Subject: Tracked carrier for rescue teams

Hello,

We are a start-up that equips volunteer rescue teams. We need a remotely driven, tracked ground vehicle that carries supplies out to people and brings a wounded person back. Two teams are waiting for the first units and will surely ask for changes once they have used them. After that we expect about 30 a year.

It must carry 150 kg, with something to lash the load to. The load floor should be no more than 400 mm above the ground. The vehicle has to pass through a 1,000 mm gate, stand on a trailer bed 1,550 mm long, and weigh no more than 250 kg ready to run.

One charge should last a working day of 8 hours. On the flat we want at least 7 km/h. Fully loaded, it must climb a 20 degree bank, stand there with the power off, and turn on the spot on grippy ground. It must pass over 60 mm stones, ford 200 mm of water, and work in rain and mud from -25 to +45 °C. The driver may be 1 km away and must see where it is going.

Somebody standing behind it must be able to stop it, with a button to ISO 13850. If it dies in the field, the crew must be able to free it by hand and tow it with a pull of 2,000 N, on a shackle with a 19 mm pin. They must also be able to clear mud from the tracks and tighten them with hand tools. Sooner or later it will roll over, and the battery must then stay in its place.

The maker is a small vehicle builder with its own fabrication, machining and paint shops. It has the usual outside suppliers for castings, forgings, extrusions, moulded plastics and rubber, printed parts, heat treatment, wiring and electronics.

Regards,
Head of field equipment

---

### What the bank and the turn ask for

I design for 215 kg plus the 150 kg load, so 365 kg or 3,580 N. A 20 degree bank pulls back with 3,580 × sin 20° = 1,225 N. On a sprocket of 91.7 mm pitch radius that is 56 N m a side.

Turning on the spot is harder. The belts lie 750 mm on the ground and 564 mm apart. The slewing moment µWL/4 then needs 76 N m a side at a friction of 0.7, and 109 N m at 1.0. So the bank sets the continuous torque and the turn sets the peak. Ground pressure is 3,580 N / (2 × 750 × 224 mm) = 11 kPa.

### Fitting two drives between the tracks

One motor with a differential can only swing the carrier round a braked track, so each track gets its own motor. The simplest place is in line with the sprocket. But a reducer (84 mm) and motor (125 mm) take 209 mm, and two end to end take 418 mm in a hull 304 mm wide inside. Widening the hull by 114 mm would make the carrier 1,017 mm wide, too much for the gate, even before brakes and shafts.

So each drive lies across the whole hull, one low and one high, and a duplex chain runs back to its drive shaft. The floor limits the chain wheel: it lies 55 mm under the shaft. With 23 teeth the chain reaches 52 mm; with 25 it would strike.

A 10:1 reducer and 12 to 23 teeth give 19.2:1. At 4,400 rpm that is 7.9 km/h. The 1.8 kW motor gives 3.9 × 19.2 × 0.93 = 70 N m rated and 160 N m at its 9 N m peak. The reducer sees at most 90 N m against its rated 100. The chain then pulls 90 / 0.0243 = 3.7 kN, against 5 kN allowed at the middle of the output shaft, where the pinion's teeth stand.

The C45 drive shaft is 30 mm, with a 25 mm end for the chain wheel. Even if only the 21 mm core under the keyseat counts, 160 N m makes 88 MPa of shear. At the inner bearing the chain's 3.7 kN, on a lever of 55 mm, bends the 30 mm shaft at 77 MPa. It runs in two bought flange bearings, one on the hull and one in the outer beam.

### Wheels held at both ends

Axles that stick out from the hull would leave the belt open for mud. But at 400 kg all up, perched on one wheel a side, each wheel carries 1,960 N. At 104 mm from the socket that puts 347 MPa on the thread core of a 20 mm axle, about the yield of C45. Held at its outer end too, the axle sees at most about 115 MPa there.

So a 5 mm beam stands inside each belt, hung on two 30 × 50 × 3 cross tubes. With the rearmost wheel loaded, the beam's share of 980 N bends the rear tube with about 330 N m, or 58 MPa.

Sprung arms would ride better. The wheels pass 7 mm under the cross tubes, so 40 mm of travel would lift the deck to 379 mm and add eight sprung pivots. At 8 km/h I leave them out; rubber tyres and the belt are the only cushion.

The sprockets are 25 mm polyethylene on steel hubs. In steel each disc would weigh nearly 5 kg instead of 0.6. Steel sleeves take the screws' clamping force, which the plastic would creep away from.

### Mud and slack belts

The idler slides 15 mm forward and 25 mm back on two M10 jack screws a side, turned from the front with a long key. Drawn right back, it gives the slack for changing a belt. Four hinged flaps open the ends of the tracks by hand.

A polyethylene strip carries the upper run. Between its screws, 546 mm apart, it shrinks 546 × 45 K × 0.00018 = 4.4 mm more than the steel at -25 °C, so its rear screw stands in a slot with 5 mm each way.

### Keeping the water out

A bolted frame with panels would put many sealed joints under the 200 mm waterline. A welded tub has only shafts, screws, drain plugs and the release handle there, each with a seal or sealant. Belly and sides are 3 mm S355. Deck, nose and tail plates close on foam that metal washers stop at two thirds of its thickness.

The drive bay needs cooling air. Its cowls open about 255 mm above the ground, which is the real wading limit.

The 3 mm deck rests on the washers of its two rows of screws, 346 mm apart. With 150 kg spread over it, it sees about 35 MPa; with all of it on 300 mm of the deck's length, about 130 of the 355 MPa of S355. Tube rails stand on three feet a side, and beside each foot an eye for the lashings is welded to the wing.

### Holding, braking and being towed

A spring-applied 6 N m brake on each motor closes without power. Each holds 6 × 19.2 / 0.0917 = 1,255 N at the track. A handle beside the tow eye lifts both by cable, and a switch at each brake then keeps the drives dead.

In motion the motors brake into the battery. When it is full or frozen, two 3 ohm resistors take 2 × 56² / 3 = 2.1 kW. I estimate that 1.7 kW comes back on the bank at full speed, still to be tested. The resistors bear their load for 45 s; then the carrier must stop.

### Eight hours of current

A 51.2 V, 100 Ah pack holds 5.1 kWh, so the day's average may be 640 W. It weighs 38 kg, so it lies on the floor between the cross tubes, under two straps. Small leads run in rubber combs beside it, and it lifts straight out between them. Battery cables are 10 mm across, with a 125 A main fuse and 50 A for each controller and the brake chopper. Leads to the deck have plugs and service loops, so that it can be lifted before they are undone.

### Thirty a year, with changes to come

Dies would freeze shapes that the users are about to change. The hull, wings, covers and brackets are therefore laser cut and folded, with straight bends and flat blanks, welded where they stay together, and painted. Hubs, axles and motor posts are turned, and sprockets and tension blocks milled. The electronics box, camera holder and cowls are printed in PA12. Only the tyres need a mould of their own. Belts, motors, reducers, brakes, chains, bearings and electrical units are bought.

### Building and opening it

The tub is welded and painted first. Shafts go in, then the low drive and the high one; each is screwed to its own wall and shimmed to the other. Electrics, battery, nose and tail follow. Each belt goes on with its two sprockets, then wheels, beam, wings, deck and rails. For service, ten screws free the deck.

### Check against the brief

- **Load and lashing:** the deck carries 150 kg by calculation, met. The rails take straps, but the whole 1,500 N pulled sideways on one post, 127 mm above its plug, would bend the tube at 1,500 × 127 / 770 = 247 MPa, above the yield of S235. The foot gives way sooner: the post tips on its one bolt over an edge 12.5 mm aside, which pulls up its two 4 mm brackets with 1,500 × 140 / 12.5 = 16.8 kN, far more than they bear. Straps on the rails must share several feet; to be tested. A crew in a hurry won't see to that, so the straps have six eyes of their own, low down beside the feet. The same pull, 16 mm above the 3 mm wing, makes 24 N m. Over the eye's length of 60 mm that presses its inner end down with 400 N, and the wing, 230 mm wide, takes 400 × 60 × 170 / 230 = 17,700 N mm. About 110 mm of its length shares this, which makes 17,700 / (110 × 3² / 6) = 107 MPa. A pull along the vehicle makes 24,000 / (2 × 60 × 3² / 6) = 133 MPa. Both are under the 235 MPa of S235, met. The floor is at 339 mm, met. The rails rise to 456 mm, so a casualty is best slid on over the nose.
- **Weak spot:** the enable switch is 48 mm high. Further forward on the deck's middle line it would leave about 850 mm clear, and a person lying down would need a board over it. So it stands at the deck's rear edge, between the antennas and the charging socket, which leaves about 1,000 mm clear; users must try this. How far a stretcher may then overhang the nose without tipping the carrier has to be worked out.
- **Size:** 903 mm over the rails and 1,380 mm long, both met.
- **Mass:** the aim is 215 kg, but the pieces add up to nearer 240 kg. Both are under 250 kg on paper; the margin is thin, so to be tested by weighing the first unit.
- **Speed:** 7.9 km/h, met.
- **Bank:** the slope takes 56 of 70 N m, or 60 at 390 kg. That leaves 10 N m a side for the belts' own drag, so a long climb is to be tested. Both brakes hold 2,510 N, met. One alone just holds 365 kg, and would not hold 390 kg. If the other fails on the bank, the carrier can creep; this stays open, and needs brakes of more than 6.3 N m.
- **Turn on the spot:** 109 of 160 N m, or 117 at 390 kg, met for seconds at a time.
- **Stones:** the lowest point between the tracks is 78 mm up, at the axle sockets, met on hard ground. Where the 16 mm lugs sink in, 62 mm is left. With a 5 mm edge of the wall under the sockets it would be 57 mm, and a 60 mm stone would scrape, so the wall is cut flush with them. The 3 mm fillet weld leaves out the lowest 70° of each socket, so that it stands no lower. The axle's 115 MPa stand for 68 N m at the socket's mouth, 208 mm from the beam. This end carries 980 + 68,000 / 208 = 1,307 N, and the weld lies 23 mm further in, which adds 30 N m. So the rest of the weld, with a section modulus of 925 mm³, sees 98,000 / 925 = 106 MPa, under half the 235 MPa of S235. The 3 mm wall round the socket must bend under the same moment, and its stress isn't shown. It has to be worked out before release, and the wall stiffened there if it yields. With only 2 mm to spare, soft ground is still to be tested.
- **Fording, rain, mud, temperature, 8 hours, 1 km radio and camera view:** to be tested. LiFePO4 cells are commonly rated to deliver only down to -20 °C, so the pack needs a heater, which isn't in the model yet, or cells rated for -25 °C.
- **Stop button:** fitted, on the tail only; ISO 13850 still to be assessed. The yellow background that it asks for behind the red button must be added, and the stop circuit shown to reach at least performance level c.
- **Towing:** the 22 mm eye takes the pin and sees 2,000 / (2 × 10 × 10) = 10 MPa. The bar behind it, 25 mm deep and 10 mm thick from wall to wall, bends at about 126 of the 235 MPa of S235, met. Release by hand, met.
- **Track care with hand tools:** the flaps open the belts' ends, and a whole wing slides off once its two skirt screws are out and five deck screws slackened, so clearing mud is met. Before tightening, the M12 screw that clamps the idler's outer block must be slackened, and it stands behind the skirt; reaching it with a flat spanner is to be tested.
- **Roll-over:** straps of 2 mm would see 205 of 355 MPa while the upturned battery rests in them, and would yield at twice its weight. So they are 4 mm thick and see 205 / 4 = 51 MPa, which holds. A hard fall brings more, so to be tested. The antennas would not survive.
- **First units and 30 a year:** no dies, and one mould to wait for. The workshop hours for 30 a year have yet to be worked out, so this isn't shown.

design.py (build123d, millimetres) builds the pieces and their assembly, and ends with product, the parts list, where each made piece names the folder of its shop programs. Its other words: bodies: what moves as one, the first standing still; joins: how the copies of a body hold; joints: a tree, each at 0 in the pose drawn; stops: copies that meet at the end of a range; couples: gears, screws, belts and cables; followers: pushed along until they touch; rolls: how it runs on the floor; cables: drawn only; order: each copy with the way it comes from, and how far; show: about six seconds of the product at work; along: threaded on before the wire is fixed; carries: the load of its use; yearly: how many are made in a year; spec: the ratings, loads, sizes and flows of such a product; drives: what moves each axis; tools: tool points with their payload. Part 1 of 5:

FILE: design.py
"""Tracked carrier for supplies and casualties. The nose points to -y, +x is the vehicle's left."""

import math
from functools import cache

from build123d import *


LEFT, RIGHT, FRONT, REAR = 1, -1, -1, 1
SIDES, ENDS = (LEFT, RIGHT), (FRONT, REAR)

# Standard sizes by thread: pitch, clearance hole, cap head, hexagon's flats, hexagon head, nut, key
PITCH = {2: 0.4, 3: 0.5, 4: 0.7, 5: 0.8, 6: 1, 8: 1.25, 10: 1.5, 12: 1.75}
CLEAR = {2: 2.4, 3: 3.4, 4: 4.5, 5: 5.5, 6: 6.6, 8: 9, 10: 11, 12: 13}
CAP_HEAD = {2: 3.8, 3: 5.5, 4: 7, 5: 8.5, 6: 10, 8: 13, 10: 16}
FLATS = {4: 7, 5: 8, 6: 10, 8: 13, 10: 16, 12: 18}
HEX_HEAD = {8: 5.3, 10: 6.4, 12: 7.5}
NUT = {4: 3.2, 5: 4.7, 6: 5.2, 8: 6.8, 10: 8.4, 12: 10.8}
KEY = {2: 1.5, 3: 2.5, 4: 3, 5: 4, 6: 5, 8: 6, 10: 8}
SUNK_HEAD = 2.24  # ISO 10642 head, in diameters
KEY_FIT = 0.03  # a P9 keyseat is so much narrower than its key
CLINCH = {4: (5.4, 7.9, 2), 6: (8.7, 11, 4)}  # self-clinching nuts: shank, body, height

# Tub
TUB_HALF = 155
WALL_T = 3
BAY_HALF = TUB_HALF - WALL_T
BELLY_Z = 100
BELLY_T, BELLY_BEND = 3, 4
FLOOR_Z = BELLY_Z + BELLY_T
CHIN_ANGLE = {FRONT: 47, REAR: 60}
SEAT_Z = 334  # the deck gasket's seat
DECK_RAIL_W, DECK_RAIL_T = 30, 10  # flat bar under the deck's edges
DECK_RAIL_HALF = 543
MEMBER_W, MEMBER_Y = 25, 525  # cross members under the deck's ends
TUBE, TUBE_H, TUBE_WALL, TUBE_CORNER = 30, 50, 3, 3  # cross tubes, on edge
TUBE_YS, TUBE_Z = (-376, 170), 196
CAP_T, CAP_SCREWS = 10, (-13, 13)  # tapped caps on the tubes' ends
BULKHEAD_T = 2
GROMMET_XS = (-100, 0, 100)
GROMMET_W, GROMMET_H = 70, 20
LANE_Z, LANE_OUT = 316, 16  # height of the leads in the bulkheads, and how far from them they turn
DRAINS, DRAIN_WASHER = ((0, -470), (0, 480)), (16.2, 20, 1.5)
DRAIN_BOSS, DRAIN_PILOT = (35, 7), 24  # welded under the belly; its pilot ends flush with the floor
DRAIN_THREAD, DRAIN_PITCH, DRAIN_PLUG = 16, 1.5, (21, 3, 12)  # DIN 908: collar, its height, length of the thread
TOW_T, TOW_R, TOW_HOLE = 10, 21, 22  # tow eye
TOW_Z, TOW_OUT = 160, 26
RELEASE_X, RELEASE_Z, RELEASE_NECK = 55, 183, 16  # the brakes' release handle, beside the tow eye
RELEASE_SLEEVE, RELEASE_ROD, RELEASE_TRAVEL = (14, 60), 6, 14
RELEASE_WASHER = (16.7, 24, 1.5)  # bonded seal under its sleeve

# Nose and tail: u runs across, v up the slope from the ridge, n out of the flaps' plane
RIDGE_Y = 553
NOSE_ANGLE = 36
PLATE_T = 4
NOSE_TIP_V, NOSE_TOP_V = -171, 4
NOSE_WASHER = (5.3, 10, 1)  # the screws clamp on these, inside the gasket
NOSE_GASKET_T = 1.5  # foam, squeezed by a third
FRAME_N = -2 * PLATE_T - NOSE_WASHER[2]
FRAME_T = 6  # tapped frame under the nose plate
FRAME_WINDOW = (130, -137, -18)  # half width, lower and upper edge
NOSE_SCREW = 5
NOSE_SCREW_U, NOSE_SCREW_VS = 142, (-149, -78, -7)
STRIP_W, STRIP_END_V = 25, -165
COVER_TOP_U = 62
COVER_CORNER, COVER_TIP = (25, -55), (142, -90)
HOOD_T, HOOD_TOP_Z = 2, 339
HOOD_Y, HOOD_HALF = -590, 21
HOOD_REAR_Y, HOOD_REAR_HALF = -550, 57
LENS_Z, LENS_HOLE = 325, 13
WINDOW, WINDOW_T = 18, 2  # pane behind the lens hole
CAMERA, CAMERA_L, CAMERA_LENS = 14, 12, 7  # width, length, lens
CAMERA_Y = -578
CAMERA_PORT = (28, -44, -8)  # width, lower and upper edge
HOLDER_SCREW_U, HOLDER_SCREW_V = 52, -30
HOLDER_EAR = 3
STOP_V, ISOLATOR_V = -42, -104  # on the tail's middle line
VENT_U, VENT_V, VENT_D = 84, -78, 76  # air inlet and outlet of the drive bay
FAN, FAN_T, FAN_HOLES, MESH_T = 80, 38, 71.5, 2  # an 80 mm fan and its mesh filters
COWL, COWL_H, COWL_WALL = (88, 96), (18, 36), 2.5  # width and length; height at its back and at its mouth
COWL_BOSS, COWL_SEAT = 13, 8
PANEL_HOLE, SWITCH_DEPTH = 22, 48  # IEC 60947-5-1 switches

# Wings
HALF_WIDTH = 420
SKIRT_T, SKIRT_BOTTOM_Z, SKIRT_CORNER = 3, 98, 30
SKIRT_RAKE = {FRONT: 46, REAR: 60}
SKIRT_SCREWS = ((-443, 125), (509, 125))
SHOULDER_X, SHOULDER_ANGLE = 190, 13
SHOULDER_T, SHOULDER_BEND = 3, 3
FLANGE_X = TUB_HALF + 1  # the shoulder's flange ends outside the wall, whose edge the gasket seals on
FLAP_INNER_U, FLAP_TIP_V = 157, -168
FLAP_OPEN = 172  # until the flap lies on the rail
KNUCKLE_D, KNUCKLE_L, KNUCKLE_GAP = 10, 28, 0.5
HINGE_SET = 7  # the hinge line lies so far down the slope
HINGE_PIN, HINGE_PIN_L, HINGE_BORE = 5, 50, 5.3
HINGE_GROOVES = 5.08  # over the pin's grooved half
HINGES = ((13, -1), (205, 1))  # place along the ridge, and the side on which the flap's knuckle lies
NAMEPLATE, NAMEPLATE_AT = (385, 64, 3), (62, -15)

# Deck and rails
DECK_HALF, DECK_END_Y = 188, 548
DECK_T = 3
DECK_WASHER = (10.5, 20, 2)  # the screws clamp on these, outside the gasket
GASKET_T, GASKET_W = 3, 12  # foam, squeezed by a third
DECK_Z = SEAT_Z + DECK_WASHER[2] + DECK_T
DECK_SCREW_X, DECK_SCREW_PITCH = 173, 265
MAST_AT, WHIP_AT = (-28, 498), (0, 479)
ANTENNA_PAD, ANTENNA_PAD_AT = (82, 58, 5), (-9, 489)  # the raised plate that both stand on
MAST, MAST_LEAN = ((22, 180), (17, 730)), 5.5  # diameter and height of the gooseneck and of the rod
WHIP = ((11, 160), (8, 565), (-21, 57))  # its foot, its blade and its bent tip
CHARGE_AT, TOGGLE_AT = (86, 490), (52, 490)
ANTENNA_HOLE, TOGGLE_HOLE = 16, 12
NECK = 14  # the threaded neck under a deck fitting
DECK_PLUG_L, DECK_PLUG_WALL, DECK_PLUG_ON = 36, 2, 7  # the plug that screws onto it
RAIL_D, RAIL_WALL = 25, 2
RAIL_HALF, RAIL_H, RAIL_BEND = 555, 163, 115
POST_Y = -25
RAIL_FEET = (-RAIL_HALF, POST_Y, RAIL_HALF)
POST_HORN = 6  # the coped post ends so far under the rail's centre
FOOT_INSET = 18
FOOT_W, FOOT_T, FOOT_L, FOOT_TOE = 34, 4, 38, 12
FOOT_BOLT_H, FOOT_SCREW_AT = 23, 25
RAIL_PLUG = (20.8, 36)  # keeps the bolt from crushing the tube
NUT_PLATE = (100, 24, 8)  # tapped plate under each foot
LASHING_EYE, LASHING_HOLE = (60, 33, 8), (20, 16)  # length, height and thickness; its hole, and how high that lies
LASHING_YS = (90 - RAIL_HALF, POST_Y + 90, RAIL_HALF - 90)  # beside the feet, clear of the rail bolts' way in

# Tracks
TRACK_X, TRACK_W = 282, 224
TRACK_PITCH, TRACK_PITCHES = 64, 43
CARCASS, LUG_H, LUG_BAR = 8, 16, 6
TRACK_WINDOW = (28, 36)
CHEVRON_XS, CHEVRON = (58, 94), (34, 20)
GUIDE_X, GUIDE_LUG = 27, (18, 24, 16)  # lugs inside the belt: width, length, height
TEETH, SPROCKET_T = 9, 25
TOOTH_TIP_R, TOOTH_ROOT_W, TOOTH_TIP_W = 107, 30, 15
TOOTH_PHASE = 185
PITCH_R = TEETH * TRACK_PITCH / math.tau
SPROCKET_ROOT_R, SPROCKET_FILLET = 87.5, 6.5
AXLE_Z, IDLER_Y = 158, -524
WHEEL_D, TYRE_T, TYRE_W = 140, 6, 36
TYRE_SQUASH = 0.2  # the rubber gives so much under the vehicle's weight
WHEEL_L, WHEEL_WAIST, WHEEL_BORE = 156, 58, 40
WHEEL_CUP = (118, 30)  # each rim is hollow from its end
WHEEL_Z = LUG_H + CARCASS + WHEEL_D / 2
FIRST_WHEEL_Y, WHEEL_PITCH = -335, 250
WHEEL_YS = [FIRST_WHEEL_Y + WHEEL_PITCH * k for k in range(4)]
SLIDE, SLIDE_OVER, SLIDE_RAMP = (25, 24), 25, 30  # strip under the upper run: section, overhang, angle
SLIDE_SINK = (11, 14)  # its counterbores
SLIDE_FLOAT = 5  # it grows and shrinks with the weather: its rear screw, only snug, has so much room each way in a slot

# Running gear behind the skirts
BEAM_X, BEAM_T, BEAM_WEB, BEAM_TAIL = 386, 5, 18, 78
BOSS_D = 22
SOCKET_D, SOCKET_L, SOCKET_DEPTH = 32, 23, 20.5
AXLE_THREAD, AXLE_PITCH = 20, 1.5  # every wheel axle screws into the tub's side, and every idler axle into its keeper
AXLE_IN_SOCKET, SOCKET_THREAD = 15, 17.5
AXLE_FLATS, AXLE_FLAT_AT, AXLE_FLAT_L = {20: 17, 25: 22}, 18, 12  # for the spanner, by diameter; from the outer end
SOCKET_PILOT = (10, 2.5)  # locates it in the tub's wall
WHEEL_BEARING = (20, 47, 14)  # 6204
IDLER_BEARING = (25, 52, 15)  # 6205
WHEEL_BEARING_SINK, WHEEL_FLOAT = 35, 0.2  # the seats are so much longer than the bearings
CIRCLIP, CIRCLIP_GROOVE = (42, 49.5, 1.75), (49.5, 1.85)  # DIN 472 for a 47 bore
AXLE_COLLAR, AXLE_SHORT = 5, 0.5
END_THREAD, WHEEL_THREAD, IDLER_THREAD, SHAFT_THREAD = 20, 10, 12, 12  # depth and sizes of the threads in the ends of axles and shafts
HUB_D, HUB_FLANGE_D, HUB_FLANGE_T = 64, 98, 10
HUB_CIRCLE, HUB_SCREWS = 82, 6
SLEEVE_D, SLEEVE_BORE, SLEEVE_HOLE = 12, 8.4, 11.9  # the screws clamp steel sleeves, which are pressed into the sprocket
IDLER_HUB_L, IDLER_HUB_BORE = 76, 45
DRIVE_HUB_X, DRIVE_HUB_L = 241, 58
COLLAR_D = 38  # the shaft's collar, and the spacer that clamps the hub against it
TENSION_RANGE = (-15, 25)
BELT_GAP = 8  # between the belt and all fixed steel, with the idler drawn right back
JACK, JACK_L = 10, 70  # runs in the block's ear and pushes on a lug behind it
JACK_OFF = {"inner": 10, "outer": 11.5}  # from wall and beam, so that a key passes beside the belt
TENSION_SCREW_Z = 44  # over the idler's axle: the ear passes 7 above the guide, clear of its weld
BLOCK, BLOCK_BELOW, BLOCK_FILLET = (60, 74, 19), 20, 12  # tension block
EAR, EAR_L, EAR_H = {"inner": 11, "outer": 26}, 20, 20  # its ear, which takes the jack screw
BLOCK_PLAY = 0.5  # on each side of the guide's lips
TONGUE, TONGUE_R, TONGUE_H = (56, 34), 4, {"inner": 6, "outer": 4.5}
GUIDE_T, GUIDE_H, GUIDE_WEB = 12, 54, 14
KEEPER, CHANNEL = (44, 42, 6), (43, 7)  # the idler axle's nut, and its channel behind the guide's lips
IDLER_STEP = 9.5  # the idler axle is turned down so far for its thread
LUG, LUG_POCKET = (sum(JACK_OFF.values()), 22, 10), (10.5, 3)  # the jack screw's tip turns in its pocket
PAD, PAD_T = 110, 15
SEAL = (30, 47, 7)  # DIN 3760
SEAL_LIP, SEAL_PRESS = 29.2, 0.2  # its lip's free bore, and its rubber's oversize
UCF, UCF_CIRCLE, UCF_T, UCF_H = 125, 100, 9.5, 23  # UCFC206 piloted flange bearing
UCF_PILOT, PAD_RECESS = (80, 8), 8.5  # its spigot, and the depth of the pad's bore for it
UCF_RING = (44, -6, 32)  # its inner ring: diameter, start, end
UCF_SET_Z, UCF_SET_ANGLES = 27.5, (120, 240)  # its two set screws
SHAFT_D, SHAFT_END_D = 30, 25
SHAFT_PLAY = 0.02  # h6 under the bearings' and the hub's bores
SHAFT_X, SHAFT_STEP_X = (78.5, 391.5), 138.5
HUB_KEY = (8, 7, 45, 4)  # DIN 6885: width, height, length, depth of its seat
WHEEL_KEY = (8, 7, 56, 4)
PINION_KEY = (6, 6, 36, 3.5)
MOTOR_KEY, MOTOR_KEY_Z = (4, 4, 22, 2.5), 17
BRAKE_KEY, BRAKE_KEY_Z = (5, 5, 16, 3), 11

# Drives: each lies at an angle above the line forward from its drive shaft
DRIVE_ANGLE = {LEFT: 1.5, RIGHT: 38.5}
CHAIN_PITCH, CHAIN_ROLLER, CHAIN_TOOTH_W = 12.7, 8.5, 7  # ISO 606 08B-2
CHAIN_ROW_PITCH, CHAIN_PIN = 13.92, (4.45, 31)  # between its two rows, and its pins
CHAIN_LINKS, CHAIN_TAKE_UP = 46, (-2, 9)  # the drive slides so far, for 3% of wear
PINION_TEETH, WHEEL_TEETH, REDUCTION = 12, 23, 10
PINION_HUB, CHAIN_WHEEL_HUB, CHAIN_SET_Z = 34, 45, 15.5  # the set screws stand so far from the chain's middle
REDUCER_D, REDUCER_L = 90, 84
REDUCER_PILOT, REDUCER_CIRCLE, REDUCER_SHAFT = 68, 80, (22, 44)  # size 90 face
REDUCER_COLLAR = (30, 4)  # the pinion stops on it, with its teeth at the middle of the shaft
CLAMP_X, CLAMP_Z, CLAMP_SEAT, CLAMP_SLIT = -10.5, 7, 4, 1  # the screw of the reducer's slit input hub
SUN_D, ADAPTER_T = 10, 10
MOTOR_D, MOTOR_L, MOTOR_CIRCLE = 107, 125, 94
MOTOR_SHAFT, MOTOR_SPIGOT = 12, (40, 3)  # its shaft, and the spigot on its rear shield
MOTOR_RIBS, RIB_PITCH, RIB_GAP, RIB_DEPTH = 9, 7, 4, 7  # cooling ribs
MOTOR_BOX = (MOTOR_D / 2 + 9, -34)  # the terminal box's centre, x and z
BRAKE_D, BRAKE_L, BRAKE_CIRCLE, BRAKE_SEAT = 87, 36, 72, 30  # size 06
LEVER_ANGLE, LEVER_R, LEVER_Z = -40, 78, 26  # its release lever: direction, radius of the cable's eye, pivot
SWITCH_R, SWITCH_ARM = 64, 22  # the release switch stands under the lever, in the steady plate's arm
SWITCH_BODY, SWITCH_NECK = (16, 26), (10, 16)  # diameters and lengths; the neck is M10 x 1
PLUNGER_D, PLUNGER_COLLAR, PLUNGER_TRAVEL, LEVER_T = 5, (7, 3), 13, 4
BRAKE_SHAFT, BRAKE_SHAFT_L, BRAKE_CLIP_Z = 15, 24, 20.3
BRAKE_CLIP = (14.3, 18.7, 1)  # DIN 471 for a 15 shaft
MOTOR_PLATE_T, MOTOR_POST_D, POST_SCREW = 6, 20, 10
WALL_WASHER = (10.5, 20, 2)  # bonded seal under each screw through the wall
MOTOR_POSTS = ((72, -14), (-72, 0), (24, -56))  # the steady plate at the brake's end stands on the first two
POST_EAR, STEADY_R = 14, 46
SHIM, SHIM_T = (22, 26), 3  # the drive is so much shorter than its bay; slotted shims, picked to suit, fill the gap: width and tab
CHAIN_JACK, CHAIN_JACK_L = 8, 35  # pushes on the third post to tension the chain
CHAIN_LUG, CHAIN_LUG_GAP = (22, 20, 8), 6  # its lug on the motor plate
GUARD_T, GUARD_R = 2, 48
GUARD_SCREWS, GUARD_START, GUARD_PAST = ((-102, 11), (-102, -11)), -94, 10

# Battery
BATTERY = (270, 500, 195)
TRAY_T, TRAY_LIP, BATTERY_PAD_T = 2, 22, 3
BATTERY_Y = sum(TUBE_YS) / 2
BATTERY_Z = FLOOR_Z + TRAY_T + BATTERY_PAD_T
BATTERY_PLUG, BATTERY_PLUG_AT, BATTERY_NOSE = (46, 44, 21), (-10, 190), 20  # shrouded two-pole plug
BATTERY_POLE_X, CHARGE_PORT_X = 11, 25
DATA_PORT_AT = (15, -200)  # the management board's RS-485 socket
STRAP_X = 52
STRAP_W, STRAP_T, STRAP_FOOT = 30, 4, 34
STRAP_PAD, STRAP_PAD_Y, STRAP_GAP = (30, 60, 6), 210, 4  # foam under the straps
BUFFER, BUFFER_LEAD = (240, 44, 7), (5, 16)  # rubber on the cross tubes, 1 clear of the battery, and its lead-in
COMB, COMB_YS = (66, 14, 6), (-280, -105, 70)
COMB_HOLES, COMB_SLIT = (4.2, 6.2, 6.2, 5.2, 4.2, 4.2, 4.2), 2  # the wide ones take the chopper's and the stop circuit's leads
FLOOR_COMB_X, FLOOR_COMB_YS = 66, (319, 435)  # they hold the deck's leads under the low reducer
LANES = [74 + 9 * k for k in range(7)]  # the small leads' places in the grommets
LOOM_X = 143  # they run beside the battery, which lifts out between them

# Motor controllers and the power panel
CONTROLLER, CONTROLLER_BODY, CONTROLLER_HOLES = (83, 166, 41), 140, (60, 152)
CONTROLLER_AT = (239, 205)
CONTROLLER_SOCKETS, SOCKET_OUT = (-16, 0, 16), 27
PHASE_SOCKET_Y, PHASE_SOCKET = 30, (22, 16, 14)
HEAT_PLATE, HEAT_PLATE_HOLES = (96, 200, 6), (72, 180)
PANEL, PANEL_Z, PANEL_HOLES = (200, 185, 12), 207, (176, 160)
CONTACTOR_AT, FUSE_BLOCK_AT = (-52, -45), (42, -45)  # on the panel
SWITCHGEAR, SWITCHGEAR_EARS = (52, 66, 50), 66  # case of the contactor and the fuse block
STUD_SPAN, STUD_OUT = 30, 32
OUTLETS = {LEFT: (-12, 0), RIGHT: (12, 0), "chopper": (0, 20)}  # on the fuse block
MAIN_FUSE, MAIN_FUSE_AT, MAIN_FUSE_SPAN = (28, 64, 24), (-20, 42), 80
AUX_FUSE, AUX_FUSE_AT, AUX_FUSE_SPAN = (16, 32, 14), (-62, 45), 44
RESISTOR, RESISTOR_AT, RESISTOR_SPAN = (14, 28, 14), (50, 12), 40
MAIN_POLE, SMALL_POLE, POLE_H = 20, 8, 12  # terminals on those cases
BAR_W, BAR_T = 20, 4  # bus bars
MINUS_BAR_AT, MINUS_BAR_L, INSULATOR_H = (42, 55), 92, 25
INSULATOR_STUD = 12
MINUS_HOLES = (-36, -18, 0, 18, 36)

# Brake chopper on the nose bay's left wall, and its two resistors on the chin, which cools them
CHOPPER, CHOPPER_AT, CHOPPER_SPAN = (60, 80, 32), (-548, 238), 96
CHOPPER_POLES = {"plus": (20, -28), "minus": (4, -28), "signal": (20, 0), "lower": (4, 28), "upper": (-18, -4)}
DUMP, DUMP_SPAN, DUMP_RISES = (60, 235, 30), 250, (42, 112)  # case, its two holes, and their places up the chin
DUMP_GLAND, DUMP_STUD = (0, -20), (6, 12)

# Electronics in the nose bay
SHELF, SHELF_Z = (290, 112, 3), 200
SHELF_LIP, SHELF_BEND, SHELF_SCREW_X = 52, 4, 110
BOX, BOX_WALL, BOX_FLOOR = (190, 84, 44), 2.5, 3
BOX_Y, BOX_POST, BOX_SCREW_X = -13, 10, 50
LID_T, INSERT_L = 3, 5
NOTCH = 4.4  # each lead lies in a notch of the box's rim, so the lid lifts off free
STOP_NOTCH = 6.4  # for the stop circuit's thicker leads, which bend wider
BOARD, BOARD_HOLES = (160, 72, 1.6), (152, 64)
BOARD_PROP_X, BOARD_LIFT = 26, 9
PLUG_PITCH, PLUG_ROW, BACK_ROW = 15, -20, 26
PLUGS = ("video", "chopper", "left controller", "right brake", "contactor", "release", "stop", "left brake", "right controller", "supply")
BACK_PLUGS = {"receiver": 60, "battery": DATA_PORT_AT[0], "enable": -15}
CONVERTER, CONVERTER_X, CONVERTER_SPAN = (44, 70, 24), -121, 82
CONVERTER_POLES = ((-8, 24), (8, 24), (0, -24))
RADIO, RADIO_X, RADIO_PITCH = (40, 36, 14), 121, 12
RADIO_YS = (-27, 18)  # transmitter and receiver on the shelf


def sin(angle):
    return math.sin(math.radians(angle))


def cos(angle):
    return math.cos(math.radians(angle))


def tan(angle):
    return math.tan(math.radians(angle))


def polar(r, angle, centre=(0, 0)):
    return (centre[0] + r * cos(angle), centre[1] + r * sin(angle))


def corners(w, h):
    return [(i * w / 2, j * h / 2) for i in (-1, 1) for j in (-1, 1)]


def ring(circle, count=4, start=45):
    return [polar(circle / 2, start + 360 * k / count) for k in range(count)]


def slope_point(end, v, n):
    """y and z of a point of the nose or the tail."""
    return (end * (RIDGE_Y - v * cos(NOSE_ANGLE) + n * sin(NOSE_ANGLE)), SEAT_Z + v * sin(NOSE_ANGLE) + n * cos(NOSE_ANGLE))


def slope_at_height(end, z, n):
    return slope_point(end, (z - SEAT_Z - n * cos(NOSE_ANGLE)) / sin(NOSE_ANGLE), n)


def raked(end, tip, angle, z):
    """The point at height z of an edge that falls inward from a tip."""
    return (tip[0] - end * (tip[1] - z) / tan(angle), z)


def loop(wheels):
    """A belt counter-clockwise round wheels (centre, radius): each wheel with the angles at which it comes on and leaves."""
    leaves = []
    for (a, ra), (b, rb) in zip(wheels, wheels[1:] + wheels[:1]):
        leaves.append(math.degrees(math.atan2(b[1] - a[1], b[0] - a[0]) - math.acos((ra - rb) / math.dist(a, b))))
    return [(c, r, leaves[k - 1] % 360, leaves[k - 1] % 360 + (leaves[k] - leaves[k - 1]) % 360) for k, (c, r) in enumerate(wheels)]


def runs(arcs):
    """The lengths of a loop's arcs and of the straights after them."""
    return [(r * math.radians(off - on), math.dist(polar(r, off, c), polar(n[1], n[2], n[0]))) for (c, r, on, off), n in zip(arcs, arcs[1:] + arcs[:1])]


def station(arcs, s):
    """The point at length s along a loop, and the angle that points outward there."""
    s %= sum(map(sum, runs(arcs)))
    for (c, r, on, off), (arc, straight) in zip(arcs, runs(arcs)):
        if s <= arc:
            return polar(r, on + math.degrees(s / r), c), on + math.degrees(s / r)
        if s <= arc + straight + 1e-9:
            return polar(s - arc, off + 90, polar(r, off, c)), off
        s -= arc + straight


def fitted(belt, length, guess):
    """The centre distance, or the drive shaft's y, at which belt(value) has the given length."""
    for _ in range(30):
        guess += (length - sum(map(sum, runs(belt(guess))))) / 2
    return guess


def track_loop(drive_y):
    wheel_r = (WHEEL_D + CARCASS) / 2
    return loop([((IDLER_Y, AXLE_Z), PITCH_R), ((WHEEL_YS[0], WHEEL_Z), wheel_r), ((WHEEL_YS[-1], WHEEL_Z), wheel_r), ((drive_y, AXLE_Z), PITCH_R)])


def chain_radius(teeth):
    return teeth * CHAIN_PITCH / math.tau


def chain_loop(distance):
    return loop([((0, 0), chain_radius(PINION_TEETH)), ((-distance, 0), chain_radius(WHEEL_TEETH))])


# Sizes that follow from those above: hull
FLANGE_Z = SEAT_Z - SHOULDER_T
TUBE_TOP = TUBE_Z + TUBE_H / 2
CAP_HOLES = [(y, TUBE_Z + z) for y in TUBE_YS for z in CAP_SCREWS]
FAN_SCREWS = corners(FAN_HOLES, FAN_HOLES)
FRAME_TOP_V = (RIDGE_Y - MEMBER_Y - MEMBER_W / 2 + (FRAME_N - FRAME_T) * sin(NOSE_ANGLE)) / cos(NOSE_ANGLE)  # on the cross member
FRAME_FOOT_V = {end: NOSE_TIP_V + max(BELLY_T + depth * cos(NOSE_ANGLE + chin) for depth in (1, FRAME_T)) / sin(NOSE_ANGLE + chin) for end, chin in CHIN_ANGLE.items()}  # on the belly
TUB_TIP = {end: slope_point(end, NOSE_TIP_V, FRAME_N) for end in ENDS}
BELLY_CORNER = {end: raked(end, TUB_TIP[end], CHIN_ANGLE[end], BELLY_Z) for end in ENDS}
BULKHEAD_Y = {FRONT: TUBE_YS[0] - TUBE / 2 - BULKHEAD_T, REAR: TUBE_YS[1] + TUBE / 2 + BULKHEAD_T}  # the faces away from the battery
SHOULDER_W = (HALF_WIDTH - SHOULDER_X) / cos(SHOULDER_ANGLE)
SHOULDER_DROP = SHOULDER_W * sin(SHOULDER_ANGLE)
SKIRT_TOP_Z = SEAT_Z - SHOULDER_DROP - SHOULDER_T * cos(SHOULDER_ANGLE)
FLAP_SKEW = math.degrees(math.atan(tan(SHOULDER_ANGLE) / sin(NOSE_ANGLE)))
SHOULDER_SKEW = math.degrees(math.atan(sin(SHOULDER_ANGLE) / tan(NOSE_ANGLE)))
RIDGE_FOLD = math.degrees(math.acos(cos(SHOULDER_ANGLE) * cos(NOSE_ANGLE)))
SHOULDER_LIP = HINGE_SET * cos(RIDGE_FOLD) + KNUCKLE_D / 2 * (sin(RIDGE_FOLD) - 1)
FOOT_AT = SHOULDER_W - FOOT_INSET
FOOT_SCREW_Y = RAIL_D / 2 + FOOT_SCREW_AT
FOOT_SCREWS = [(FOOT_AT, y + k * FOOT_SCREW_Y) for y in RAIL_FEET for k in (-1, 1)]
DECK_SCREW_YS = [DECK_SCREW_PITCH * k for k in range(-2, 3)]
DECK_SCREWS = [(side * DECK_SCREW_X, y) for side in SIDES for y in DECK_SCREW_YS]
NOSE_EDGE_SCREWS = [(k * NOSE_SCREW_U / 2, NOSE_SCREW_VS[0]) for k in (-1, 0, 1)]
COVER_SCREWS = [(NOSE_SCREW_U, NOSE_SCREW_VS[1]), (NOSE_SCREW_U, NOSE_SCREW_VS[2]), (NOSE_SCREW_U / 2, NOSE_SCREW_VS[2])]
STRIP_SCREW = (NOSE_SCREW_U, NOSE_SCREW_VS[0])
FRAME_SCREWS = NOSE_EDGE_SCREWS + [(side * u, v) for side in SIDES for u, v in [STRIP_SCREW] + COVER_SCREWS]
HOLDER_SCREWS = [(side * HOLDER_SCREW_U, HOLDER_SCREW_V) for side in SIDES]

# Tracks and chains
DRIVE_Y = fitted(track_loop, TRACK_PITCHES * TRACK_PITCH, 550)
DRIVE_AT, IDLER_AT = (DRIVE_Y, AXLE_Z), (IDLER_Y, AXLE_Z)
TRACK_LOOP = track_loop(DRIVE_Y)
FIRST_WINDOW = PITCH_R * math.radians(TOOTH_PHASE - TRACK_LOOP[0][2])
WINDOWS = [station(TRACK_LOOP, FIRST_WINDOW + k * TRACK_PITCH) for k in range(TRACK_PITCHES)]
LUG_ROWS = [station(TRACK_LOOP, FIRST_WINDOW + (k + 0.5) * TRACK_PITCH) for k in range(TRACK_PITCHES)]
DRIVE_PHASE = min(WINDOWS, key=lambda w: math.dist(w[0], polar(PITCH_R, 60, DRIVE_AT)))[1] + 5 * 360 / TEETH
CHAIN_CENTRES = fitted(chain_loop, CHAIN_LINKS * CHAIN_PITCH, 180)
MOTOR_AT = {side: polar(CHAIN_CENTRES, 180 - DRIVE_ANGLE[side], DRIVE_AT) for side in SIDES}
REDUCER_X = (REDUCER_L + MOTOR_L) / 2
MOTOR_POST_L = BAY_HALF - REDUCER_X - MOTOR_PLATE_T
STEADY_POST_L = MOTOR_POST_L - SHIM_T
CHAIN_X = SHAFT_STEP_X - (CHAIN_ROW_PITCH + CHAIN_TOOTH_W) / 2
CHAIN_WHEEL_L = SHAFT_STEP_X - SHAFT_X[0]
CHAIN_LOOP = chain_loop(CHAIN_CENTRES)
CHAIN_Z = CHAIN_X - REDUCER_X
CHAIN_WHEEL_ENDS, PINION_ENDS = (SHAFT_X[0] - CHAIN_X, SHAFT_STEP_X - CHAIN_X), (REDUCER_COLLAR[1] - CHAIN_Z, REDUCER_SHAFT[1] - CHAIN_Z)
PINION_KEY_Z = (REDUCER_COLLAR[1] + REDUCER_SHAFT[1]) / 2
REDUCER_SCREWS = ring(REDUCER_CIRCLE, start=0)  # their heads stand clear of the chain
POST_SLOTS, POST_SLOT_L = [(x - sum(CHAIN_TAKE_UP) / 2, y) for x, y in MOTOR_POSTS], CHAIN_TAKE_UP[1] - CHAIN_TAKE_UP[0]
CHAIN_LUG_X = MOTOR_POSTS[2][0] + MOTOR_POST_D / 2 + CHAIN_LUG_GAP
BRAKE_SCREWS = ring(BRAKE_CIRCLE, 3, 60)
BRAKE_BASE = -MOTOR_L - MOTOR_PLATE_T
LEVER_SWING = math.degrees(RELEASE_TRAVEL / LEVER_R)
SWITCH_AT, PLUNGER_TIP = polar(SWITCH_R, LEVER_ANGLE), MOTOR_PLATE_T + LEVER_Z - LEVER_T / 2

# Wheels, axles and their fits
RIM_D = WHEEL_D - 2 * TYRE_T
TYRE_D = WHEEL_D + 2 * TYRE_SQUASH
WHEEL_SEAT_D = WHEEL_BEARING[1] - 0.03  # 6204 seats, P7 in aluminium
IDLER_SEAT = (IDLER_BEARING[1] - 0.02, IDLER_BEARING[2])  # 6205 seats, M7
BLOCK_BORE = IDLER_BEARING[0] + 0.1
SPROCKET_BORE = HUB_D + 0.2
HUB_HOLES = ring(HUB_CIRCLE, HUB_SCREWS, 30)
WHEEL_X = TRACK_X - WHEEL_L / 2
WHEEL_SEAT = WHEEL_BEARING_SINK + WHEEL_BEARING[2]
WHEEL_SPACER_L = BEAM_X - WHEEL_X - WHEEL_L + WHEEL_BEARING_SINK
WHEEL_STUBS = [WHEEL_BEARING[2] + WHEEL_SPACER_L + held for held in (AXLE_IN_SOCKET, BEAM_T - AXLE_SHORT)]
WHEEL_AXLE_L = WHEEL_L - 2 * WHEEL_SEAT + sum(WHEEL_STUBS)
BLOCK_FACE_X = TUB_HALF + GUIDE_T + BLOCK_PLAY
IDLER_HUB_X = (BLOCK_FACE_X + BEAM_X - IDLER_HUB_L) / 2
IDLER_SPACER_L = IDLER_HUB_X - BLOCK_FACE_X - BLOCK[2]
IDLER_STUBS = [IDLER_BEARING[2] + IDLER_SPACER_L + BLOCK[2] + held - AXLE_SHORT for held in (TONGUE_H["inner"] + KEEPER[2], BEAM_T)]
IDLER_AXLE_L = IDLER_HUB_L - 2 * IDLER_BEARING[2] + sum(IDLER_STUBS)
AXLE_THREAD_L = {"Wheel axle": AXLE_IN_SOCKET + 2 * AXLE_PITCH, "Idler axle": IDLER_STEP - 1.5 * AXLE_PITCH}
JACK_X = {"inner": TUB_HALF + JACK_OFF["inner"], "outer": BEAM_X + BEAM_T + JACK_OFF["outer"]}
JACK_HEAD_Y = IDLER_Y + TENSION_RANGE[0] - EAR_L / 2 - 1
BLOCK_X = {"inner": BLOCK_FACE_X + BLOCK[2] / 2, "outer": BEAM_X - BLOCK[2] / 2}
EAR_THREAD_Z = {place: abs(JACK_X[place] - BLOCK_X[place]) for place in EAR}
SPROCKET_X = TRACK_X - SPROCKET_T / 2
HUB_KEY_X, WHEEL_KEY_X = DRIVE_HUB_X + DRIVE_HUB_L / 2, (SHAFT_X[0] + SHAFT_STEP_X) / 2
COLLAR_X = TUB_HALF + PAD_T + UCF_RING[2]
SHAFT_SPACER_L = BEAM_X - UCF_RING[2] - DRIVE_HUB_X - DRIVE_HUB_L
SLOT_YS = (TENSION_RANGE[0] - TONGUE[0] / 2, TENSION_RANGE[1] + TONGUE[0] / 2)
HUB_KEYWAY_R = SHAFT_D / 2 + HUB_KEY[1] - HUB_KEY[3] + 0.3
SHAFT_KEYS = ((WHEEL_KEY_X, SHAFT_END_D, WHEEL_KEY), (HUB_KEY_X, SHAFT_D, HUB_KEY))
INNER_BEARING_BOLTS = [(DRIVE_Y + y, AXLE_Z + z) for y, z in ring(UCF_CIRCLE)]
OUTER_BEARING_BOLTS = [(DRIVE_Y + y, AXLE_Z + z) for y, z in ring(UCF_CIRCLE, start=0)]
BOSS_L = HALF_WIDTH - SKIRT_T - BEAM_X - BEAM_T
SLIDE_HALF = (TUBE_YS[1] - TUBE_YS[0]) / 2

# Electrics
STRAP_RISE = BATTERY_Z + BATTERY[2] + STRAP_GAP - TUBE_TOP
LOOM_ZS = [LANE_Z - LOOM_X + x for x in LANES]
COMB_Z = sum(LOOM_ZS) / len(LOOM_ZS)
SHELF_EDGE = SHELF[1] / 2 + 2
SHELF_Y = BULKHEAD_Y[FRONT] - SHELF_EDGE
BOX_POSTS = corners(BOX[0] - BOX_POST, BOX[1] - BOX_POST)
BOARD_POSTS = corners(*BOARD_HOLES) + corners(2 * BOARD_PROP_X, BOARD_HOLES[1])
SHELF_SCREWS = [(side * SHELF_SCREW_X, SHELF_Z - SHELF_LIP + 12) for side in SIDES]
PANEL_SCREWS = [(x, PANEL_Z + z) for x, z in corners(*PANEL_HOLES)]
HEAT_SCREWS = [(CONTROLLER_AT[0] + y, CONTROLLER_AT[1] + z) for y, z in corners(*HEAT_PLATE_HOLES)]
GEAR_SCREWS = [(x + k * SWITCHGEAR_EARS / 2, z) for x, z in (CONTACTOR_AT, FUSE_BLOCK_AT) for k in (-1, 1)]
MAIN_FUSE_SCREWS = [(MAIN_FUSE_AT[0], MAIN_FUSE_AT[1] + k * MAIN_FUSE_SPAN / 2) for k in (-1, 1)]
SMALL_SCREWS = [(AUX_FUSE_AT[0], AUX_FUSE_AT[1] + k * AUX_FUSE_SPAN / 2) for k in (-1, 1)] + [(RESISTOR_AT[0] + k * RESISTOR_SPAN / 2, RESISTOR_AT[1]) for k in (-1, 1)]
INSULATORS = [(MINUS_BAR_AT[0] + x, MINUS_BAR_AT[1]) for x in (MINUS_HOLES[0], MINUS_HOLES[-1])]
PLUS_BAR_SPAN = FUSE_BLOCK_AT[0] - CONTACTOR_AT[0] - STUD_SPAN
PLUS_BAR_L = PLUS_BAR_SPAN + 22
PANEL_THREADS = {6: corners(*PANEL_HOLES) + INSULATORS, 5: GEAR_SCREWS + MAIN_FUSE_SCREWS, 4: SMALL_SCREWS}
CONVERTER_SCREWS = [(CONVERTER_X, k * CONVERTER_SPAN / 2) for k in (-1, 1)]
RADIO_SCREWS = [(RADIO_X + k * RADIO_PITCH, y + k * (RADIO[1] / 2 + 4)) for y in RADIO_YS for k in (-1, 1)]
BOX_SCREWS = [(side * BOX_SCREW_X, 0) for side in SIDES]
SHELF_HOLES = [(x, BOX_Y + y) for x, y in BOX_SCREWS] + CONVERTER_SCREWS + RADIO_SCREWS
PLUG_AT = {name: (PLUG_PITCH * (4.5 - k), PLUG_ROW) for k, name in enumerate(PLUGS)} | {name: (x, BACK_ROW) for name, x in BACK_PLUGS.items()}
NOTCHES = dict.fromkeys(PLUG_AT, NOTCH) | dict.fromkeys(("stop", "release"), STOP_NOTCH)
NOTCH_Z = {name: SHELF_Z + BOX[2] - notch / 2 for name, notch in NOTCHES.items()}
# Where each lead goes from its plug: back to the bulkhead, or to a unit beside the box
LEAD_TO = {name: (x, SHELF_EDGE - BOX_Y - LANE_OUT) for name, (x, _) in PLUG_AT.items()} | {
    "video": (RADIO_X - RADIO_PITCH, RADIO_YS[0] - BOX_Y), "receiver": (RADIO_X - RADIO_PITCH, RADIO_YS[1] - BOX_Y),
    "supply": (CONVERTER_X + CONVERTER[0] / 2, CONVERTER_POLES[2][1] - BOX_Y), "chopper": (PLUG_AT["chopper"][0], CHOPPER_AT[0] + CHOPPER_POLES["signal"][0] - SHELF_Y - BOX_Y)}

ON_FLOOR = (Align.CENTER, Align.CENTER, Align.MIN)
HANGING = (Align.CENTER, Align.CENTER, Align.MAX)


# Places
def across(side, x, at, turn=0, way=1):
    """On an axis across the vehicle: z points outward (or inward), x at the angle turn from +y."""
    return Plane((side * x, *at), (0, cos(turn), sin(turn)), (side * way, 0, 0)).location


def radial(z, r=0, angle=180):
    """At radius r from the z axis, pointing away from it."""
    return Rot(0, 0, angle) * Pos(r, 0, z) * Rot(0, 90, 0)


def upright(side, x, thick):
    """A plate drawn in y and z, with its inner face at x."""
    return Plane.YZ.offset(x if side == LEFT else -x - thick).location


def along(at, way):
    """z along the vehicle's length."""
    return Plane(at, (1, 0, 0), (0, way, 0)).location


def on_slope(end, u=0, v=0, n=0):
    return Rot(0, 0, 0 if end == FRONT else 180) * Pos(0, -RIDGE_Y, SEAT_Z) * Rot(NOSE_ANGLE, 0, 0) * Pos(u, v, n)


def on_slope_side(end, side, n):
    """A flat plate of the nose, turned over for the other side."""
    return on_slope(end, n=n) if side != end else on_slope(end, n=n + PLATE_T) * Rot(0, 180, 0)


def on_shoulder(side, w=0, y=0, h=0):
    """w down the shoulder from its fold, h above it."""
    return Pos(side * SHOULDER_X, 0, SEAT_Z) * Rot(0, side * SHOULDER_ANGLE, 0) * Pos(side * w, y, h)


def flap_point(s, down):
    return polar(down, -90 - FLAP_SKEW, polar(s, -FLAP_SKEW, (SHOULDER_X, 0)))


def shoulder_point(s, out):
    return polar(out, 90 + SHOULDER_SKEW, polar(s, SHOULDER_SKEW, (0, RIDGE_Y)))


def on_hinge(end, side, s, way=1):
    """On a flap's hinge line, z outward along it."""
    a, b = [(on_slope(end) * Pos(-end * side * u, v, KNUCKLE_D / 2)).position for u, v in (flap_point(s, HINGE_SET), flap_point(s + way, HINGE_SET))]
    return Plane(a, z_dir=b - a).location


def on_drive(side, x=0, y=0, z=0):
    """On the reducer's face: z toward the chain, x away from the drive shaft."""
    return across(side, REDUCER_X, MOTOR_AT[side], 180 - DRIVE_ANGLE[side]) * Pos(x, y, z)


def on_panel(x=0, z=0, out=0):
    """On the power panel's face, which looks to the rear."""
    return Plane((x, BULKHEAD_Y[REAR] + PANEL[2] + out, PANEL_Z + z), (-1, 0, 0), (0, 1, 0)).location


def on_shelf(x=0, y=0, z=0):
    return Pos(x, SHELF_Y + y, SHELF_Z + z)


def on_box(x=0, y=0, z=0):
    return on_shelf(x, BOX_Y + y, z)


def on_chin(rise):
    """On the chin's inner face, so far up from the belly's bend; y runs across the vehicle."""
    angle = CHIN_ANGLE[FRONT]
    return Plane((0, *BELLY_CORNER[FRONT]), (0, -cos(angle), sin(angle)), (0, sin(angle), cos(angle))).location * Pos(rise, 0, BELLY_T)


def on_heat_plate(side, x=0, y=0, out=0):
    return Plane((side * (BAY_HALF - HEAT_PLATE[2] - out), *CONTROLLER_AT), (0, -side, 0), (-side, 0, 0)).location * Pos(x, y, 0)


def wall_screws(side):
    """The posts of this side's motor plate, and of the other drive's steady plate."""
    return [tuple(on_drive(drive, *post).position)[1:] for drive, posts in ((side, MOTOR_POSTS), (-side, MOTOR_POSTS[:2])) for post in posts]


RELEASE_SEAT = Pos(RELEASE_X, *raked(REAR, TUB_TIP[REAR], CHIN_ANGLE[REAR], RELEASE_Z)) * Rot(CHIN_ANGLE[REAR] - 180, 0, 0)
RELEASE_PLACE = RELEASE_SEAT * Pos(0, 0, RELEASE_WASHER[2])


# Sketches and cutters
def rounded(points, radii):
    """A polygon, with the corners named by their index rounded."""
    with BuildSketch() as sketch:
        Polygon(*points, align=None)
        for k, r in radii.items():
            fillet(sketch.vertices().sort_by_distance(points[k])[0], r)
    return sketch.sketch


def folded(points, thick, radius):
    """The section of a bent sheet: the points run along one face, and the metal lies to their left."""
    face = [Vector(p) for p in points]
    lefts = [(b - a).normalized().rotate(Axis.Z, 90) for a, b in zip(face, face[1:])]
    back = [p + (a + b) * (thick / (1 + a.dot(b))) for p, a, b in zip(face, lefts[:1] + lefts, lefts + lefts[-1:])]
    radii = {}
    for k in range(1, len(face) - 1):
        turns_left = lefts[k - 1].cross(lefts[k]).Z > 0
        radii[k], radii[-1 - k] = radius + thick * turns_left, radius + thick * (not turns_left)
    return rounded([tuple(p)[:2] for p in face + back[::-1]], radii)


def belt_face(arcs, out=0):
    """The area inside a loop, grown by out."""
    with BuildSketch() as sketch:
        with BuildLine():
            for (c, r, on, off), (c2, r2, on2, _) in zip(arcs, arcs[1:] + arcs[:1]):
                ThreePointArc(*[polar(r + out, a, c) for a in (on, (on + off) / 2, off)])
                Line(polar(r + out, off, c), polar(r2 + out, on2, c2))
        make_face()
    return sketch.sketch


def tap_drill(size):
    return round(size - PITCH[size], 1)


@cache
def blind_thread(size, depth):
    """A tapped blind hole down from z = 0, drilled three pitches deeper."""
    core, end = tap_drill(size) / 2, depth + 3 * PITCH[size]
    with BuildPart() as hole:
        with BuildSketch(Plane.XZ):
            Polygon((0, 0), (0, -end - core / tan(59)), (core, -end), (core, -depth), (size / 2, -depth), (size / 2, 0), align=None)
        revolve(axis=Axis.Z)
    return hole.part


def rims(shape, d):
    """The circular edges of that diameter."""
    return shape.edges().filter_by(GeomType.CIRCLE).filter_by(lambda e: abs(2 * e.radius - d) < 0.01)


def end_rims(shape, d):
    """Those of them that lie on the end faces."""
    ends = shape.edges().filter_by(GeomType.CIRCLE).group_by(Axis.Z)
    return (ends[0] + ends[-1]).filter_by(lambda e: abs(2 * e.radius - d) < 0.01)


# The welded tub
def make_tub_side(side):
    outline = [BELLY_CORNER[FRONT], BELLY_CORNER[REAR], TUB_TIP[REAR], slope_at_height(REAR, SEAT_Z, FRAME_N), slope_at_height(FRONT, SEAT_Z, FRAME_N), TUB_TIP[FRONT]]
    with BuildPart() as wall:
        with BuildSketch():
            Polygon(*outline, align=None)
            with Locations(*[(y, WHEEL_Z + 5) for y in WHEEL_YS]):
                SlotCenterToCenter(10, SOCKET_D + 10, rotation=90)  # lobes for the axle sockets
            with Locations((0, WHEEL_Z - SOCKET_D / 2)):
                Rectangle(2 * RIDGE_Y, SOCKET_D, align=(Align.CENTER, Align.MAX), mode=Mode.SUBTRACT)  # cut flush under the sockets, to pass over stones
            with Locations(*[(y, TUBE_Z) for y in TUBE_YS]):
                RectangleRounded(TUBE + 0.4, TUBE_H + 0.4, TUBE_CORNER, mode=Mode.SUBTRACT)
        extrude(amount=WALL_T)
        with Locations(*wall_screws(side)):
            Hole(CLEAR[POST_SCREW] / 2)
        with Locations(*[(y, WHEEL_Z) for y in WHEEL_YS]):
            Hole(SOCKET_PILOT[0] / 2 + 0.15)
        with Locations(DRIVE_AT):
            Hole(SHAFT_D / 2 + 3)
        with Locations(*HEAT_SCREWS):
            Hole(CLEAR[5] / 2)
    return wall.part


def belly_line():
    """The belly's outer face, from just under the nose to just under the tail."""
    tips = {end: raked(end, TUB_TIP[end], CHIN_ANGLE[end], TUB_TIP[end][1] - 0.5) for end in ENDS}
    return [tips[FRONT], BELLY_CORNER[FRONT], BELLY_CORNER[REAR], tips[REAR]]


def make_belly():
    with BuildPart() as belly:
        extrude(Plane.YZ * folded(belly_line(), BELLY_T, BELLY_BEND), amount=BAY_HALF, both=True)
        with Locations(*DRAINS):
            Hole(DRAIN_PILOT / 2 + 0.15)
        with Locations(RELEASE_SEAT):
            Cylinder(RELEASE_NECK / 2 + 0.15, 4 * BELLY_T, mode=Mode.SUBTRACT)
    return belly.part


def make_drain_boss():
    d, height = DRAIN_BOSS
    with BuildPart() as boss:
        Cylinder(d / 2, height, align=HANGING)
        Cylinder(DRAIN_PILOT / 2, BELLY_T, align=ON_FLOOR)
        chamfer(end_rims(boss, d) + end_rims(boss, DRAIN_PILOT), 0.5)
        Hole(DRAIN_THREAD / 2)
    return boss.part

def make_bulkhead(screws):
    with BuildPart() as bulkhead:
        with BuildSketch():
            with Locations((0, FLOOR_Z)):
                Rectangle(2 * BAY_HALF, FLANGE_Z - FLOOR_Z, align=(Align.CENTER, Align.MIN))
            with Locations(*[(side * BAY_HALF, FLOOR_Z) for side in SIDES]):
                Circle(10, mode=Mode.SUBTRACT)  # limber holes over the floor seams
            with Locations(*[(x, LANE_Z) for x in GROMMET_XS]):
                SlotOverall(GROMMET_W, GROMMET_H, mode=Mode.SUBTRACT)
        extrude(amount=BULKHEAD_T)
        with Locations(*screws):
            Hole(CLEAR[6] / 2)
    return bulkhead.part


def make_deck_rail():
    with BuildPart() as rail:
        Box(DECK_RAIL_W, 2 * DECK_RAIL_HALF, DECK_RAIL_T, align=(Align.MIN, Align.CENTER, Align.MAX))
        with Locations(*[(DECK_SCREW_X - TUB_HALF, y) for y in DECK_SCREW_YS]):
            Hole(10 / 2)
    return rail.part


def make_cross_member():
    with BuildPart() as member:
        Box(2 * BAY_HALF, MEMBER_W, DECK_RAIL_T, align=HANGING)
    return member.part


def make_cross_tube():
    with BuildPart() as tube:
        with BuildSketch(Plane.YZ):
            RectangleRounded(TUBE, TUBE_H, TUBE_CORNER)
            Rectangle(TUBE - 2 * TUBE_WALL, TUBE_H - 2 * TUBE_WALL, mode=Mode.SUBTRACT)
        extrude(amount=BEAM_X - CAP_T, both=True)
        with Locations(*[(side * TRACK_X, 0) for side in SIDES]):
            Hole(CLEAR[6] / 2)
    return tube.part


def make_tube_cap():
    with BuildPart() as cap:
        with BuildSketch():
            RectangleRounded(TUBE, TUBE_H, TUBE_CORNER)
        extrude(amount=CAP_T)
        with Locations(*[(0, z) for z in CAP_SCREWS]):
            Hole(10 / 2)
    return cap.part


def frame_sketch(half, foot, top):
    window_u, low, high = FRAME_WINDOW
    with BuildSketch() as sketch:
        with Locations((0, (foot + top) / 2)):
            Rectangle(2 * half, top - foot)
        with Locations((0, (low + high) / 2)):
            RectangleRounded(2 * window_u, high - low, 10, mode=Mode.SUBTRACT)
    return sketch.sketch


def make_end_frame(end):
    with BuildPart() as frame:
        extrude(frame_sketch(BAY_HALF, FRAME_FOOT_V[end], FRAME_TOP_V), amount=FRAME_T)
        with Locations(*FRAME_SCREWS):
            Hole(NOSE_SCREW / 2)
    return frame.part


def make_axle_socket():
    with BuildPart() as socket:
        Cylinder(SOCKET_D / 2, SOCKET_L, align=ON_FLOOR)
        Cylinder(SOCKET_PILOT[0] / 2, SOCKET_PILOT[1], align=HANGING)
        with Locations((0, 0, SOCKET_L)):
            Hole((AXLE_THREAD - AXLE_PITCH) / 2, SOCKET_DEPTH)
            Hole(AXLE_THREAD / 2, SOCKET_THREAD)
        chamfer(end_rims(socket, SOCKET_D) + end_rims(socket, SOCKET_PILOT[0]), 0.5)
    return socket.part


def pad_sketch():
    with BuildSketch() as sketch:
        RectangleRounded(PAD, PAD, 10)
        Circle(SEAL[1] / 2, mode=Mode.SUBTRACT)  # seat of a DIN 3760 30 x 47 x 7 seal
    return sketch.sketch


def make_bearing_pad():
    """The seal's seat and the seat of the bearing's spigot are bored in one set-up."""
    with BuildPart() as pad:
        extrude(pad_sketch(), amount=PAD_T)
        with Locations((0, 0, PAD_T)):
            Hole(UCF_PILOT[0] / 2, PAD_RECESS)
        chamfer([rims(pad, d).sort_by(Axis.Z)[-1] for d in (SEAL[1], UCF_PILOT[0])], 0.5)
        with Locations(*ring(UCF_CIRCLE)):
            Hole(10 / 2)
    return pad.part


def tension_slot():
    with BuildSketch() as sketch:
        with Locations((sum(SLOT_YS) / 2, 0)):
            RectangleRounded(SLOT_YS[1] - SLOT_YS[0], TONGUE[1] + 0.3, TONGUE_R - 1)
    return sketch.sketch


def guide_sketch():
    with BuildSketch() as sketch:
        with Locations((sum(SLOT_YS) / 2, 0)):
            RectangleRounded(SLOT_YS[1] - SLOT_YS[0] + 2 * GUIDE_WEB, GUIDE_H, 2)
        add(tension_slot(), mode=Mode.SUBTRACT)
    return sketch.sketch


def make_tension_guide():
    """Against the wall its channel makes a T-slot, open at both ends."""
    with BuildPart() as guide:
        extrude(guide_sketch(), amount=GUIDE_T)
        Box(4 * TONGUE[0], *CHANNEL, align=ON_FLOOR, mode=Mode.SUBTRACT)
    return guide.part


def make_keeper():
    with BuildPart() as keeper:
        with BuildSketch():
            RectangleRounded(*KEEPER[:2], 4)
        extrude(amount=KEEPER[2])
        Hole(AXLE_THREAD / 2)
    return keeper.part


def make_tension_lug():
    """Welded to the wall by the edge near its pocket, and to the beam by the far one."""
    with BuildPart() as lug:
        with BuildSketch():
            with Locations((LUG[0] / 2 - JACK_OFF["inner"], 0)):
                RectangleRounded(*LUG[:2], 1)
        extrude(amount=LUG[2])
        Cylinder(LUG_POCKET[0] / 2, LUG_POCKET[1], align=ON_FLOOR, mode=Mode.SUBTRACT)
    return lug.part


def make_tow_eye():
    with BuildPart() as eye:
        extrude(rounded([(0, -TOW_R), (TOW_OUT + TOW_R, -TOW_R), (TOW_OUT + TOW_R, TOW_R), (0, TOW_R)], {1: TOW_R - 1, 2: TOW_R - 1}), amount=TOW_T)
        with Locations((TOW_OUT, 0)):
            Hole(TOW_HOLE / 2)
    return eye.part


TRAY_LINE = [(x * (BATTERY[0] / 2 + TRAY_T + 3), z) for x, z in ((-1, TRAY_LIP), (-1, 0), (1, 0), (1, TRAY_LIP))]


def make_battery_tray():
    with BuildPart() as tray:
        extrude(Plane.XZ * folded(TRAY_LINE, TRAY_T, TRAY_T), amount=BATTERY[1] / 2, both=True)
    return tray.part


# Wings, flaps and rails
def make_skirt():
    tips = {end: slope_point(end, FLAP_TIP_V, -PLATE_T) for end in ENDS}
    heels = [raked(end, tips[end], SKIRT_RAKE[end], SKIRT_BOTTOM_Z) for end in ENDS]
    outline = [*heels, tips[REAR], slope_at_height(REAR, SKIRT_TOP_Z, -PLATE_T), slope_at_height(FRONT, SKIRT_TOP_Z, -PLATE_T), tips[FRONT]]
    with BuildPart() as skirt:
        extrude(rounded(outline, {0: SKIRT_CORNER, 1: SKIRT_CORNER, 2: 2, 5: 2}), amount=SKIRT_T)
        with Locations(*SKIRT_SCREWS):
            Hole(CLEAR[10] / 2)
    return skirt.part


def shoulder_end():
    """One end of the shoulder's slope, w and y, set back where the flap's knuckles turn."""
    (inner, _), (outer, _) = HINGES
    start = shoulder_point(inner, SHOULDER_LIP)
    edge = (SHOULDER_W + (SHOULDER_LIP - 1) * sin(SHOULDER_SKEW)) / cos(SHOULDER_SKEW)
    return [(start[0], DECK_RAIL_HALF), start, shoulder_point(outer, SHOULDER_LIP), shoulder_point(outer, SHOULDER_LIP - 1), shoulder_point(edge, SHOULDER_LIP - 1)]


SHOULDER_LINE = [polar(shoulder_end()[0][0], -SHOULDER_ANGLE), (0, 0), (FLANGE_X - SHOULDER_X, 0)]


def make_shoulder_left():
    end = shoulder_end()
    slope = Plane(Rot(0, SHOULDER_ANGLE, 0))
    with BuildPart() as shoulder:
        extrude(Plane.XZ * folded(SHOULDER_LINE, SHOULDER_T, SHOULDER_BEND), amount=DECK_RAIL_HALF, both=True)
        with BuildSketch(slope):
            Polygon(*end[1:], *[(w, -y) for w, y in end[:0:-1]], align=None)
            with Locations(*FOOT_SCREWS):
                Circle(CLEAR[8] / 2, mode=Mode.SUBTRACT)
        extrude(amount=-SHOULDER_T)
        with BuildSketch():
            for y in DECK_SCREW_YS:
                SlotCenterPoint((FLANGE_X - SHOULDER_X, y), (DECK_SCREW_X - SHOULDER_X, y), CLEAR[10])  # the wing slides out from under the slackened deck
        extrude(amount=-SHOULDER_T, mode=Mode.SUBTRACT)
    return shoulder.part


def make_shoulder_right():
    with BuildPart() as shoulder:
        add(mirror(make_shoulder_left(), Plane.YZ, mode=Mode.PRIVATE))
    return shoulder.part


def make_nut_plate():
    with BuildPart() as plate:
        with BuildSketch():
            RectangleRounded(NUT_PLATE[1], NUT_PLATE[0], 4)
        extrude(amount=NUT_PLATE[2])
        with Locations((0, -FOOT_SCREW_Y), (0, FOOT_SCREW_Y)):
            Hole(8 / 2)
    return plate.part


def make_lashing_eye():
    """It stands across the wing, with its tall end over the skirt."""
    (length, height, thick), (hole, hole_z), half = LASHING_EYE, LASHING_HOLE, FOOT_W / 2
    with BuildPart() as eye:
        extrude(Plane.XZ * rounded([(half - length, 0), (half, 0), (half, height), (-half, height)], {2: half - 1, 3: half - 1}), amount=thick / 2, both=True)
        with Locations(along((0, 0, hole_z), 1)):
            Hole(hole / 2)
    return eye.part


def make_nameplate():
    with BuildPart() as plate:
        with BuildSketch():
            RectangleRounded(NAMEPLATE[1], NAMEPLATE[0], 4)
        extrude(amount=NAMEPLATE[2])
    return plate.part


def make_flap():
    notch = KNUCKLE_L + 2 * KNUCKLE_GAP
    (inner, _), (outer, _) = HINGES
    edge = (HALF_WIDTH - SHOULDER_X + HINGE_SET * sin(FLAP_SKEW)) / cos(FLAP_SKEW)
    hinge_side = [flap_point(s, HINGE_SET + depth) for s, depth in ((edge, 0), (outer, 0), (outer, 3), (outer - notch, 3), (outer - notch, 0), (inner + notch, 0), (inner + notch, 3), (inner, 3), (inner, 0), (-HINGE_SET / tan(FLAP_SKEW), 0))]
    with BuildPart() as flap:
        extrude(rounded([(FLAP_INNER_U, 0), (FLAP_INNER_U, FLAP_TIP_V), (HALF_WIDTH, FLAP_TIP_V), *hinge_side], {0: 2, 1: 2, 2: 3}), amount=PLATE_T)
    return flap.part
